We supply community kitchens and caterers that cook rice, soup and stew in bulk over wood fires and gas rings.
We need a large open aluminium cooking pot that two people can lift off the fire and carry.

1. Volume: 1,000 pots a year.
2. Capacity: at least 95 litres to the brim.
3. Support: our trivets have a flat ring, 600 mm inside and 660 mm outside. The pot must stand on it. Expect 100 °C at the wetted wall and up to 250 °C on the floor.
4. Mouth: 500 to 640 mm across inside, wide enough for a paddle but not so wide that heat and steam are wasted.
5. Storage: no more than 800 mm across in any direction and 430 mm high.
6. Empty mass: 13 kg at most.
7. Lifting: one person on each side, by hand, with a cloth. The handles must carry the pot full to the brim, and 1.5 times that load without bending for good. Each needs an opening at least 90 mm wide, and 40 mm between grip and rim.
8. If the handles move, soot must not jam them, and they must fall back out of the way when let go from any position.
9. Cleaning: no seams on the food side, and a radius of at least 25 mm between floor and wall. The rim must not hold water, and a cloth must reach all of it.
10. Cost: 140 US dollars or less at the works door. The maker is a small metal-spinning works. It has no aluminium welder, and tooling must pay for itself within the first year's pots.

**Design reasoning**

**What a full pot asks of its handles**

I size the pot for about 110 litres, which leaves room above the 95 asked for. That is 1,080 N of water. With a pot of about 11.7 kg the total is some 1,190 N, or 595 N a handle. Each handle has two ends, so each end passes on about 298 N. The proof case is 1.5 times that: 893 N a handle and 446 N an end.

**A base wider than the mouth**

The trivet ring starts at 600 mm, yet the mouth may not exceed 640 mm. A straight-sided pot with a 29 mm inside radius at its foot, standing on the very edge of that ring, would already have a 658 mm mouth. So the wall flares. The pot stands on a circle 626 mm across, grows to 690 mm just above it, and draws in through a hollow curve to a 577 mm mouth. At 386 mm high it holds 108 litres. The wide floor also catches more of the flame.

**One sheet, spun**

Deep drawing would need costly dies for only 1,000 pots a year, and could not form the narrowed neck. A body built from rolled sheet needs welded seams, which neither the cleaning need nor the shop allows. I choose one annealed disc of 3003 aluminium, about 1,240 mm across, spun to a cup, annealed, and spun again onto a split mandrel that comes apart to leave through the mouth. Spinning asks for a round shape, easy radii, a flat middle where the tailstock holds the floor, and holes drilled only afterwards.

The sheet is 3.2 mm. At 4 mm the body would go from about 10 to nearly 13 kg, and the whole pot past its 13 kg limit.

**A floor that stays soft**

Spinning hardens the wall but hardly works the floor. Take a flat floor 626 mm across, held at its edge, under a full head of water. Plate theory gives 0.75 × 0.0037 MPa × 313² / 3.2² = 27 MPa, and a jerk in carrying could double it. Soft 3003 yields at about 35 MPa cold, but at only about 23 MPa at 250 °C. I therefore arch the floor up by 20 mm, round a flat middle 180 mm across. The arch carries much of the load by thrust, and I estimate under 20 MPa in a 2 g jerk, close to the hot limit and still to be tested. The pot stands on its heel, so a floor that moves in the heat does not make it rock. The price is that the last of the soup gathers in a ring round the floor.

**A rim that stiffens and drains**

The mouth must stay round while the handles pull on it. A closed roll would be stiff but would trap water. I turn the rim out into a 31.5 mm flange that ends in a half roll, 20 mm across. Its edge hangs straight down, 25 mm from the wall, so it drains and a cloth can get behind it. The cut edge is rounded.

**Handles that drop**

A fixed handle that stood up would need 40 mm of hand room and a 20 mm grip above the rim. That makes 446 mm, over the 430 mm storage limit. One that stuck out would fit, at 760 mm across, but its grip would lie 77 mm off the wall and nearly double the pull on its fastenings. Drop handles hang beside the wall, and the widest part of the pot is then 698 mm, across the brackets.

Each handle is an open ring whose ends turn outward into two eyes, 161 mm apart. Were it round, a 90 mm hand would have only about 25 mm over the rim at its edges, so the sides run straight for 18 mm at the widest: 25 + 18 = 43 mm. The eyes stand 40 mm off the wall, which lets the raised ring stand upright about 1 mm clear of the rim. Two millimetres closer and it would touch.

The grip is 20 mm deep in the plane of the ring and 15 mm thick. Its middle is the most heavily bent section: 298 N × 80.6 mm / 656 mm³ = 37 MPa. At the proof load that is 55 MPa, or about 64 with the curve of the ring allowed for. A356 yields at about 90 MPa as cast.

The 14 mm ends run in 18 mm bores, so there is room for soot. Next to each end is a 26 mm knuckle, too big for the bore. Its shoulder meets the bracket after 1 to 2 mm of side play, so neither end can leave its eye. A bent bar would need separate collars for this.

**Four brackets from one die**

Each bracket is a shield-shaped plate, 8 mm thick, with a lug that points straight out from the round wall. The lug is therefore 14 degrees askew to the handle. Lugs in line with the handle would need left and right castings. Instead I drill the eye 14 degrees over, to one hand or the other, so that both bores lie on one line and the handle's end bears along the full thickness. One die then makes all 4,000 brackets a year, which serves the cost limit.

Brackets and handles are A356, gravity die cast. They are too thick to come out sound from pressure die casting. The bracket's lug is 14 mm at its root, against the 8 mm plate, and would freeze last and starve. A rib 18 mm high runs from it to the plate's top edge, where the feeder is sawn off. Left whole, the rib would leave a cloth only about 7 mm to get behind the rim, so a second saw cut slopes its last 10 mm down to the plate: 25 − 8 = 17 mm at the edge. The handle parts in the plane of its ring and is fed at its knuckles, so no feeder is cut from the grip.

**Rivets as fastener and seal**

With no welder, I use solid rivets, twelve to a pot: DIN 660, 8 × 20 mm, in soft 1050 aluminium. The shank swells to fill its 8.2 mm hole and seals it without a gasket. Wall, bracket and rivet are all aluminium, so they grow alike in the heat.

The lift presses the top of the plate against the neck, close under the stiff rim, and pulls its tail away. Two rivets sit 70 mm below the plate's top edge and one 112 mm below. The lowest takes the most pull: 298 × 40 × 112 / (2 × 70² + 112²) = 60 N. Each also takes about 100 N of shear.

**Order of assembly**

1. Spin, mark, trim, drill, deburr and degrease the body.
2. Slide a bracket of each hand onto the ends of a handle.
3. Bring the set up under the rim from outside and line up the holes.
4. Swing the handle up. Put six rivets through from inside and form their second heads on the brackets. The handle is now trapped.
5. Repeat on the other side, then fill above the rivets and look for leaks.

**Check against the brief**

The model doesn't yet have the change that falling back asks for below, nor the warning described under the trade-offs, and this holds up its release.

- Volume: the processes suit 1,000 a year.
- Capacity: met, 108 litres.
- Support: met, with a 626 mm standing circle on the 600 to 660 mm ring, if the pot is set within 13 mm of the ring's centre. Strength of the hot floor is to be tested.
- Mouth: met, 577 mm.
- Storage: met, 698 mm across and 386 mm high with the handles down.
- Mass: met, 11.7 kg.
- Lifting strength: the handle passes by calculation. The whole pot, with its riveted wall and floor, is to be proof loaded.
- Lifting by two people: not shown. With the pot full to the brim each bears 595 N, about 61 kg, where handling guides usually stop at about 25 kg. I ask the buyer how full it will be carried; a fill mark may have to be added.
- Hand room: met. The opening is 106 mm wide at rim level and 68 mm high in the middle, and at the edges of a 90 mm hand the gap is still 43 mm.
- Soot: 2 mm of clearance all round each end; to be tested.
- Falling back: missed in part. A handle left upright or pushed past it leans on the rim and stays there. It falls only once it leans outward. The eyes must move in, so that the rim stops the ring while it still leans outward; how far, and what the rim then bears, is to be worked out.
- Cleaning: met for the wall, floor and rim, but not settled for the rivets. The wall and floor have no seam, the radius is 29 mm, the rim drains, and a cloth gets behind it all the way round: above each bracket it has 17 mm at the plate's edge and about 11 mm over the sloped rib. Twelve rivet heads, 4.8 mm high, still need brushing round. I ask the buyer whether they may stay. Their seal is to be tested.
- Cost and tooling: not costed. The single bracket die, the spun body, the bare finish and the rim without a wire serve both. Before release, the cost of a pot must be added up against the 140 dollars, with the mandrel and the dies spread over the first 1,000.

**Trade-offs and open points**

- A full pot on four small supports inside its heel has almost no margin in the floor. It belongs on a ring. But boiling soup will be set on bricks, and a 3.5 mm disc would add about 1 kg yet take only a sixth off the bending stress. So the pot is to carry a lasting warning against bricks: a marking roll will press it 0.3 mm deep into the outside of the wall, just below the brackets, while the mandrel still backs the sheet. The hazard stays open: the stress over the blocks is to be worked out, and a hot test on four blocks must show that the floor can sag without spilling. If it can't, the pot needs a support ring of its own.
- A hoist sling would pull the handles inward against the rim. The pot is for carrying by hand. Yet 120 kg invites a hoist, so the warning is to rule out slings too.
- Wall and brackets are drilled in separate jigs, and 8.2 mm holes leave little room for error: each may stray by 0.1 mm. If a trial shows that the jigs can't hold this, the wall must be drilled through the brackets.
- The cast ends turn in plain cast eyes and will wear slowly.
- The first bracket castings should be cut through the lug to prove that the rib feeds it.

design.py (build123d, millimetres) builds the pieces and their assembly, and ends with product, the parts list, where each made piece names the folder of its shop programs. Its other words: bodies: what moves as one, the first standing still; joins: how the copies of a body hold; joints: a tree, each at 0 in the pose drawn; holds_by: the pair that keeps a setting, or hand, or load; stops: copies that meet at the end of a range; order: each copy with the way it comes from, and how far; show: about six seconds of the product at work; slack: loose by nature, but captive; carries: the load of its use; yearly: how many are made in a year; spec: the ratings, loads, sizes and flows of such a product.

FILE: design.py
"""Spun aluminium cauldron with two ring handles, each hanging in a pair of riveted brackets."""
from math import acos, asin, atan, cos, degrees, radians, sin, tan

from build123d import *


# Body; the radii are those of the inner face, which runs on over the flange and round the outside of the bead
HEIGHT, BASE_D, RIM_D = 386, 690, 640
SHEET = 3.2  # the disc and the floor
CROWN = 20  # the soft floor is arched up against the load, and the pot stands on its heel
PAD_D = 180  # the flat middle of the floor, which the tailstock holds
HEEL_R = 29  # from the floor into the wall
SKIRT_R, SKIRT_LEAN = 220, 32  # the hollow flare is two arcs, each with its lean from upright at its foot
WAIST_R, WAIST_LEAN = 530, 15
NECK_LEAN = 2
LIP_R = 8  # from the neck into the flange
COVE_R, COVE_TURN = 6, 35  # the flange rises into the bead
BEAD_R = 10
BEAD_DROP = 6  # a half roll: its edge hangs straight down, so that it drains and can be wiped from below
TRIM_R = 0.6  # the cut edge is rounded on the lathe

# Bracket; origin on its back behind the eye, y up the wall, z out from it
BRACKET_Z = 336
BRACKET_ANGLE = 14  # round the pot, each way from the middle of a handle
PLATE = 8
BACK_FIT = 0.05  # drawn between the back and the neck
SHIELD = [(11, 42), (35, 3), (42, -51), (17, -99)]  # corners of one half, as cast
SHIELD_TOP = 34  # the feeder is sawn off here, behind the bead
SHIELD_R = 12
LOBE_X, LOBE_Y, LOBE_R = 31, -36, 21  # each lobe takes a rivet
TAIL_RIVET_Y = -78
LUG = 14  # thickness at its root
LUG_SLOPE = 12  # its top rises toward the rim
GUSSET_R, GUSSET_TURN = 20, 50  # its underside sweeps down into the plate
RIB_H = 18  # a rib feeds the lug's root from the plate's top edge, behind the bead
RIB = [(LUG / 2, 0), (17, 48)]  # corners of one half, as cast: it widens into the feeder, and so freezes late
EYE_OUT, EYE_D = 40, 32  # far enough out for the raised handle to stand upright, clear of the bead
EYE_BORE = 18  # loose, so that soot can't jam it; one casting is drilled right or left handed, on the pivots' line
EDGE_R, ROOT_R = 3.5, 3
DRAFT = 2

# Handle; origin midway between its pivots, which lie along y
BAR_T = 15
BAR_W = 20  # in the plane of the ring, in which the lift bends it
RING_R, RING_DROP = 63, 44  # centre line, and its upper centre below the pivots
RING_SIDE = 18  # straight at its widest, so that the whole width of a hand clears the rim
ELBOW_R = 12
KNUCKLE_D, KNUCKLE_L, KNUCKLE_R = 26, 25, 11  # at each end of the ring, wider than the eye's bore
KNUCKLE_TOP = 11  # its feeder is sawn off here
SHOULDER_SPAN, SHOULDER_R = 140, 2  # the knuckles' shoulders meet the lugs and keep the handle between them
PIVOT_D, PIVOT_END_R = 14, 4
HANDLE_SPAN = 194
PIVOT_SAG = 1.9  # the pivots lie in the bottoms of the eyes
SWING = [-7.5, 181]  # from the wall to the bead

# Rivet: DIN 660 round head, as set: its shank has swollen to fill the hole, which seals it
RIVET_D, RIVET_HOLE, HEAD_D, HEAD_H = 8, 8.2, 14, 4.8
RIVET_L, GRIP = 20, 10  # the shank as bought, and what it clamps
WALL_HOLLOW = 0.1  # the flat inner head spans the curve of the wall
DIMPLE_Z = GRIP - SHEET - WALL_HOLLOW  # the outer head bears on the flat floor of a dimple in the plate
DIMPLE_D, DIMPLE_FLANK = 20, 2  # with room for the rivet snap

# Ratings in newtons
WATER_LOAD = 1080
HANDLE_LOAD = 595  # half of the full pot

# Inner face of the pot, from the middle of the floor to the trimmed edge
CROWN_RUN = (BASE_D - PAD_D) / 2 - SHEET - HEEL_R
CROWN_TURN = 2 * degrees(atan(CROWN / CROWN_RUN))
FLANGE_Z = HEIGHT - (COVE_R + BEAD_R) * (1 - cos(radians(COVE_TURN)))
FLANGE_R = RIM_D / 2 - BEAD_R - (COVE_R + BEAD_R) * sin(radians(COVE_TURN))
LIP_Z = FLANGE_Z - LIP_R * (1 + sin(radians(NECK_LEAN)))
with BuildLine() as profile:
    pad = Line((0, CROWN + SHEET), (PAD_D / 2, CROWN + SHEET))
    crown = JernArc(pad @ 1, pad % 1, CROWN_RUN / sin(radians(CROWN_TURN)) - HEEL_R, -CROWN_TURN)
    heel = JernArc(crown @ 1, crown % 1, HEEL_R, CROWN_TURN + 90 + SKIRT_LEAN)
    skirt = JernArc(heel @ 1, heel % 1, SKIRT_R, WAIST_LEAN - SKIRT_LEAN)
    waist = JernArc(skirt @ 1, skirt % 1, WAIST_R, NECK_LEAN - WAIST_LEAN)
    neck = PolarLine(waist @ 1, LIP_Z - (waist @ 1).Y, 90 + NECK_LEAN, length_mode=LengthMode.VERTICAL)
    lip = JernArc(neck @ 1, neck % 1, LIP_R, -90 - NECK_LEAN)
    flange = Line(lip @ 1, (FLANGE_R, FLANGE_Z))
    cove = JernArc(flange @ 1, flange % 1, COVE_R, COVE_TURN)
    bead = JernArc(cove @ 1, cove % 1, BEAD_R, -COVE_TURN - 90)
    drop = Line(bead @ 1, bead @ 1 - (0, BEAD_DROP))

# A bracket's seat on the outside of the neck
NECK_R = (neck @ 1).X + (LIP_Z - BRACKET_Z) * tan(radians(NECK_LEAN))
SEAT = Pos(NECK_R, 0, BRACKET_Z) * Rot(Y=-NECK_LEAN) * Plane.YZ.offset(SHEET).location

# Places in a bracket; its rivets stand square to the wall
POT_AXIS = Axis.Z.located(SEAT.inverse())
LOBE_ANGLE = degrees(asin(LOBE_X / (NECK_R + GRIP)))
PLATE_HOLES = [SEAT.inverse() * Rot(Z=angle) * SEAT * Pos(Y=y)
               for angle, y in ((-LOBE_ANGLE, LOBE_Y), (LOBE_ANGLE, LOBE_Y), (0, TAIL_RIVET_Y))]

# Places on the pot
SIDES = {"right": Rot(Z=0), "left": Rot(Z=180)}
HANDS = {"Bracket": Rot(Z=-BRACKET_ANGLE) * SEAT, "Mirrored bracket": Rot(Z=BRACKET_ANGLE) * SEAT}
BRACKETS = {f"{hand}-{n + 1}": side * seat for n, side in enumerate(SIDES.values()) for hand, seat in HANDS.items()}
WALL_HOLES = [bracket * hole for bracket in BRACKETS.values() for hole in PLATE_HOLES]
EYE = (HANDS["Bracket"] * Pos(Z=EYE_OUT)).position
HINGES = {name: side * Pos(EYE.X, 0, EYE.Z - PIVOT_SAG) for name, side in SIDES.items()}

# The bore in a bracket of each hand: through the middle of its eye, along the pivots
BORES = {hand: Location((0, 0, EYE_OUT), (seat.inverse() * Rot(X=90)).orientation) for hand, seat in HANDS.items()}


def make_body():
    with BuildPart() as body:
        with BuildSketch(Plane.XZ) as wall:
            with BuildLine():
                offset(profile.line, SHEET, side=Side.RIGHT)
            make_face()
            fillet(wall.vertices().sort_by_distance(drop @ 1)[:2], TRIM_R)
        revolve()
        with Locations(WALL_HOLES):
            Hole(RIVET_HOLE / 2, GRIP)
    return body.part


def neck_cone(grown):
    """The outside of the neck as a thick ring in a bracket's coordinates, grown outward by so much."""
    with BuildPart() as cone:
        with BuildSketch(Plane.YZ), Locations((0, grown)):
            Rectangle(HEIGHT, NECK_R / 2, align=(Align.CENTER, Align.MAX))
        revolve(axis=POT_AXIS)
    return cone.part


def bracket_front():
    """Shield, lug and feed rib as cast, drafted along z, before the back is hollowed."""
    with BuildPart() as rib:
        with BuildSketch(Plane.XY.offset(-PLATE)):
            Polygon(*RIB, *[(-x, y) for x, y in RIB[::-1]], align=None)
        extrude(amount=PLATE + RIB_H, taper=DRAFT)
        fillet(rib.edges().group_by(Axis.Z)[-1].sort_by(SortBy.LENGTH)[-2:], EDGE_R)

    with BuildPart() as lug:
        with BuildSketch(Plane.YZ):
            with BuildLine():
                eye = CenterArc((0, EYE_OUT), EYE_D / 2, LUG_SLOPE, 180 - LUG_SLOPE - DRAFT)
                gusset = JernArc(eye @ 1, eye % 1, GUSSET_R, -GUSSET_TURN)
                Polyline(gusset @ 1, gusset @ 1 + (gusset % 1) * EYE_OUT, eye @ 0 - (eye % 0) * EYE_OUT, eye @ 0)
            make_face()
        extrude(amount=LUG, both=True)
        with BuildSketch(Plane.XY.offset(PLATE / 2)):
            Rectangle(LUG, HEIGHT)
        extrude(amount=EYE_OUT + EYE_D, taper=DRAFT, mode=Mode.INTERSECT)
        cheeks = lug.faces().sort_by(SortBy.AREA)[-2:]
        fillet([edge for edge in cheeks.edges() if edge.center().Z > PLATE], EDGE_R)
        add(rib.part)
        fillet([edge for edge in lug.edges(Select.NEW) if edge.center().Z > PLATE], ROOT_R)

    with BuildPart() as front:
        with BuildSketch(Plane.XY.offset(-PLATE)) as shield:
            Polygon(*SHIELD[::-1], *[(-x, y) for x, y in SHIELD], align=None)
            with Locations((LOBE_X, LOBE_Y), (-LOBE_X, LOBE_Y)):
                Circle(LOBE_R)
            fillet(shield.vertices(), SHIELD_R)
        extrude(amount=3 * PLATE, taper=DRAFT)
        add(neck_cone(PLATE), mode=Mode.INTERSECT)
        fillet(front.faces().sort_by_distance((LOBE_X, LOBE_Y, PLATE))[0].edges(), EDGE_R)
        add(lug.part)
        fillet([edge for edge in front.edges(Select.NEW) if edge.center().Z > PLATE - EDGE_R], ROOT_R)
        with Locations(PLATE_HOLES), Locations((0, 0, DIMPLE_Z + DIMPLE_FLANK / 2)):
            Cone(DIMPLE_D / 2, DIMPLE_D / 2 + DIMPLE_FLANK, DIMPLE_FLANK, mode=Mode.SUBTRACT)
    return front.part


def make_bracket(hand="Bracket"):
    with BuildPart() as bracket:
        add(bracket_front())
        add(neck_cone(BACK_FIT), mode=Mode.SUBTRACT)
        split(bisect_by=Plane.ZX.offset(SHIELD_TOP), keep=Keep.BOTTOM)
        with BuildSketch(Plane.YZ):  # a second saw cut slopes the rib down to the plate, so that a cloth gets by
            Polygon((SHIELD_TOP + 1, PLATE - 1), (SHIELD_TOP + 1, RIB_H + 1),
                    (SHIELD_TOP + PLATE - RIB_H - 1, RIB_H + 1), align=None)
        extrude(amount=SHIELD_TOP, both=True, mode=Mode.SUBTRACT)
        with Locations(PLATE_HOLES):
            Hole(RIVET_HOLE / 2, GRIP)
        with Locations(BORES[hand]):
            Hole(EYE_BORE / 2, LUG)
    return bracket.part


def make_mirrored_bracket():
    return make_bracket("Mirrored bracket")


def make_handle():
    gap = degrees(acos((RING_DROP - ELBOW_R) / (RING_R + ELBOW_R)))  # half of the ring's opening
    pivot = (HANDLE_SPAN - SHOULDER_SPAN) / 2
    lean = (KNUCKLE_D - PIVOT_D) / 2 * tan(radians(2 * DRAFT))  # the shoulder is a flat cone, and so leaves the die
    with BuildPart() as handle:
        with BuildLine(Plane.YZ):
            CenterArc((0, -RING_DROP - RING_SIDE), RING_R, -90, 90)
            Line((RING_R, -RING_DROP - RING_SIDE), (RING_R, -RING_DROP))
            ring = CenterArc((0, -RING_DROP), RING_R, 0, 90 - gap)
            JernArc(ring @ 1, ring % 1, ELBOW_R, gap - 180)
        with BuildSketch(Plane.XZ), Locations((0, -RING_DROP - RING_SIDE - RING_R)):
            SlotOverall(BAR_W, BAR_T, rotation=90)
        sweep()
        with BuildSketch(Plane.YZ.shift_origin((0, SHOULDER_SPAN / 2, 0))) as end:
            Polygon((-KNUCKLE_L, 0), (pivot, 0), (pivot, PIVOT_D / 2), (lean, PIVOT_D / 2),
                    (0, KNUCKLE_D / 2), (-KNUCKLE_L, KNUCKLE_D / 2), align=None)
            dome, edge, root, tip = end.vertices().filter_by(lambda corner: corner.Y > 0).sort_by(Axis.X)
            for corner, radius in ((dome, KNUCKLE_R), (edge, SHOULDER_R), (root, SHOULDER_R), (tip, PIVOT_END_R)):
                fillet(end.vertices().sort_by_distance(corner)[0], radius)
        revolve(axis=Axis.Y)
        fillet(handle.edges(Select.NEW), SHOULDER_R)
        split(bisect_by=Plane.XY.offset(KNUCKLE_TOP), keep=Keep.BOTTOM)
        mirror(about=Plane.XZ)
    return handle.part


def make_rivet():
    with BuildPart() as rivet:
        with BuildSketch(Plane.XZ):
            with BuildLine():
                Polyline((0, HEAD_H), (0, -GRIP / 2), (RIVET_HOLE / 2, -GRIP / 2), (RIVET_HOLE / 2, 0), (HEAD_D / 2, 0))
                TangentArc((0, HEAD_H), (HEAD_D / 2, 0), tangent=(1, 0))
            make_face()
        revolve()
        mirror(about=Plane.XY.offset(-GRIP / 2))
    return rivet.part


def fitting_steps(n, name):
    """A bracket goes onto each pivot; the set comes up under the bead and is riveted from inside."""
    out, along = SIDES[name].x_axis.direction, SIDES[name].y_axis.direction
    rivets = 2 * len(PLATE_HOLES)
    return [{"group": f"{name} set", "steps": [{"put": [f"Handle-{n + 1}"]},
                                               {"put": [f"Bracket-{n + 1}"], "from": -along, "travel": 40},
                                               {"put": [f"Mirrored bracket-{n + 1}"], "from": along, "travel": 40}]},
            {"put": [f"@{name} set"], "from": out + (0, 0, -0.5), "travel": 80},
            *[{"put": [f"Rivet-{k + 1}"], "from": -WALL_HOLES[k].z_axis.direction, "travel": 30}
              for k in range(n * rivets, (n + 1) * rivets)]]


if __name__ == "__main__":
    body, handle, rivet = make_body(), make_handle(), make_rivet()
    bracket, mirrored_bracket = make_bracket(), make_mirrored_bracket()
    assembly = Compound(children=[
        Location() * body,  # Body-1
        *[side * HANDS["Bracket"] * bracket for side in SIDES.values()],  # Bracket
        *[side * HANDS["Mirrored bracket"] * mirrored_bracket for side in SIDES.values()],  # Mirrored bracket
        HINGES["right"] * handle,  # Handle-1
        HINGES["left"] * handle,  # Handle-2
        *[place * Pos(Z=DIMPLE_Z) * rivet for place in WALL_HOLES],  # Rivet
    ])

product = {
    "name": "Aluminium cooking cauldron, 110 litres",
    "yearly": 1000,
    "pieces": {
        "Body": {"folder": "body", "material": "aluminium 3003-O", "finish": "brushed aluminium"},
        "Bracket": {"folder": "bracket", "material": "aluminium A356", "finish": "cast aluminium"},
        "Mirrored bracket": {"folder": "mirrored_bracket", "material": "aluminium A356", "finish": "cast aluminium"},
        "Handle": {"folder": "handle", "material": "aluminium A356", "finish": "cast aluminium"},
        "Rivet": {"bought": f"RIVET {RIVET_D}x{GRIP}", "ordered_as": f"DIN 660 {RIVET_D} x {RIVET_L}",
                  "material": "aluminium 1050", "finish": "aluminium"},
    },
    "bodies": {"pot": ["Body-1"], "right handle": ["Handle-1"], "left handle": ["Handle-2"]},
    "joins": [[f"Rivet-{k + 1}", list(BRACKETS)[k // len(PLATE_HOLES)], "stake"] for k in range(len(WALL_HOLES))],
    # Each pivot has some millimetres of play, and rides up to the top of its eye when the pot is lifted
    "joints": [{"name": name, "type": "hinge", "on": "pot", "moves": f"{name} handle", "at": hinge.position,
                "axis": -hinge.y_axis.direction, "range": SWING, "slack": True, "holds_by": "hand"}
               for name, hinge in HINGES.items()],
    "stops": [{"joint": name, "at": end, "between": [f"Handle-{n + 1}", "Body-1"]}
              for n, name in enumerate(SIDES) for end in SWING],
    "order": [{"put": ["Body-1"]}, *fitting_steps(0, "right"), *fitting_steps(1, "left")],
    "show": [{"move": {"right": 90, "left": 90}, "seconds": 1.5},
             {"move": {"right": SWING[1], "left": SWING[1]}, "seconds": 2},
             {"move": {"right": 0}, "seconds": 1.2},
             {"move": {"left": 0}, "seconds": 1.2}],
    "carries": [{"on": ["Body-1"], "newtons": WATER_LOAD}],
    "spec": {"size": [BASE_D, BASE_D, HEIGHT], "grams": 11700,
             "loads": [{"on": f"Handle-{n + 1}", "newtons": HANDLE_LOAD, "way": [0, 0, 1],
                        "at": hinge.position - (0, 0, RING_DROP + RING_SIDE + RING_R)}
                       for n, hinge in enumerate(HINGES.values())]},
}
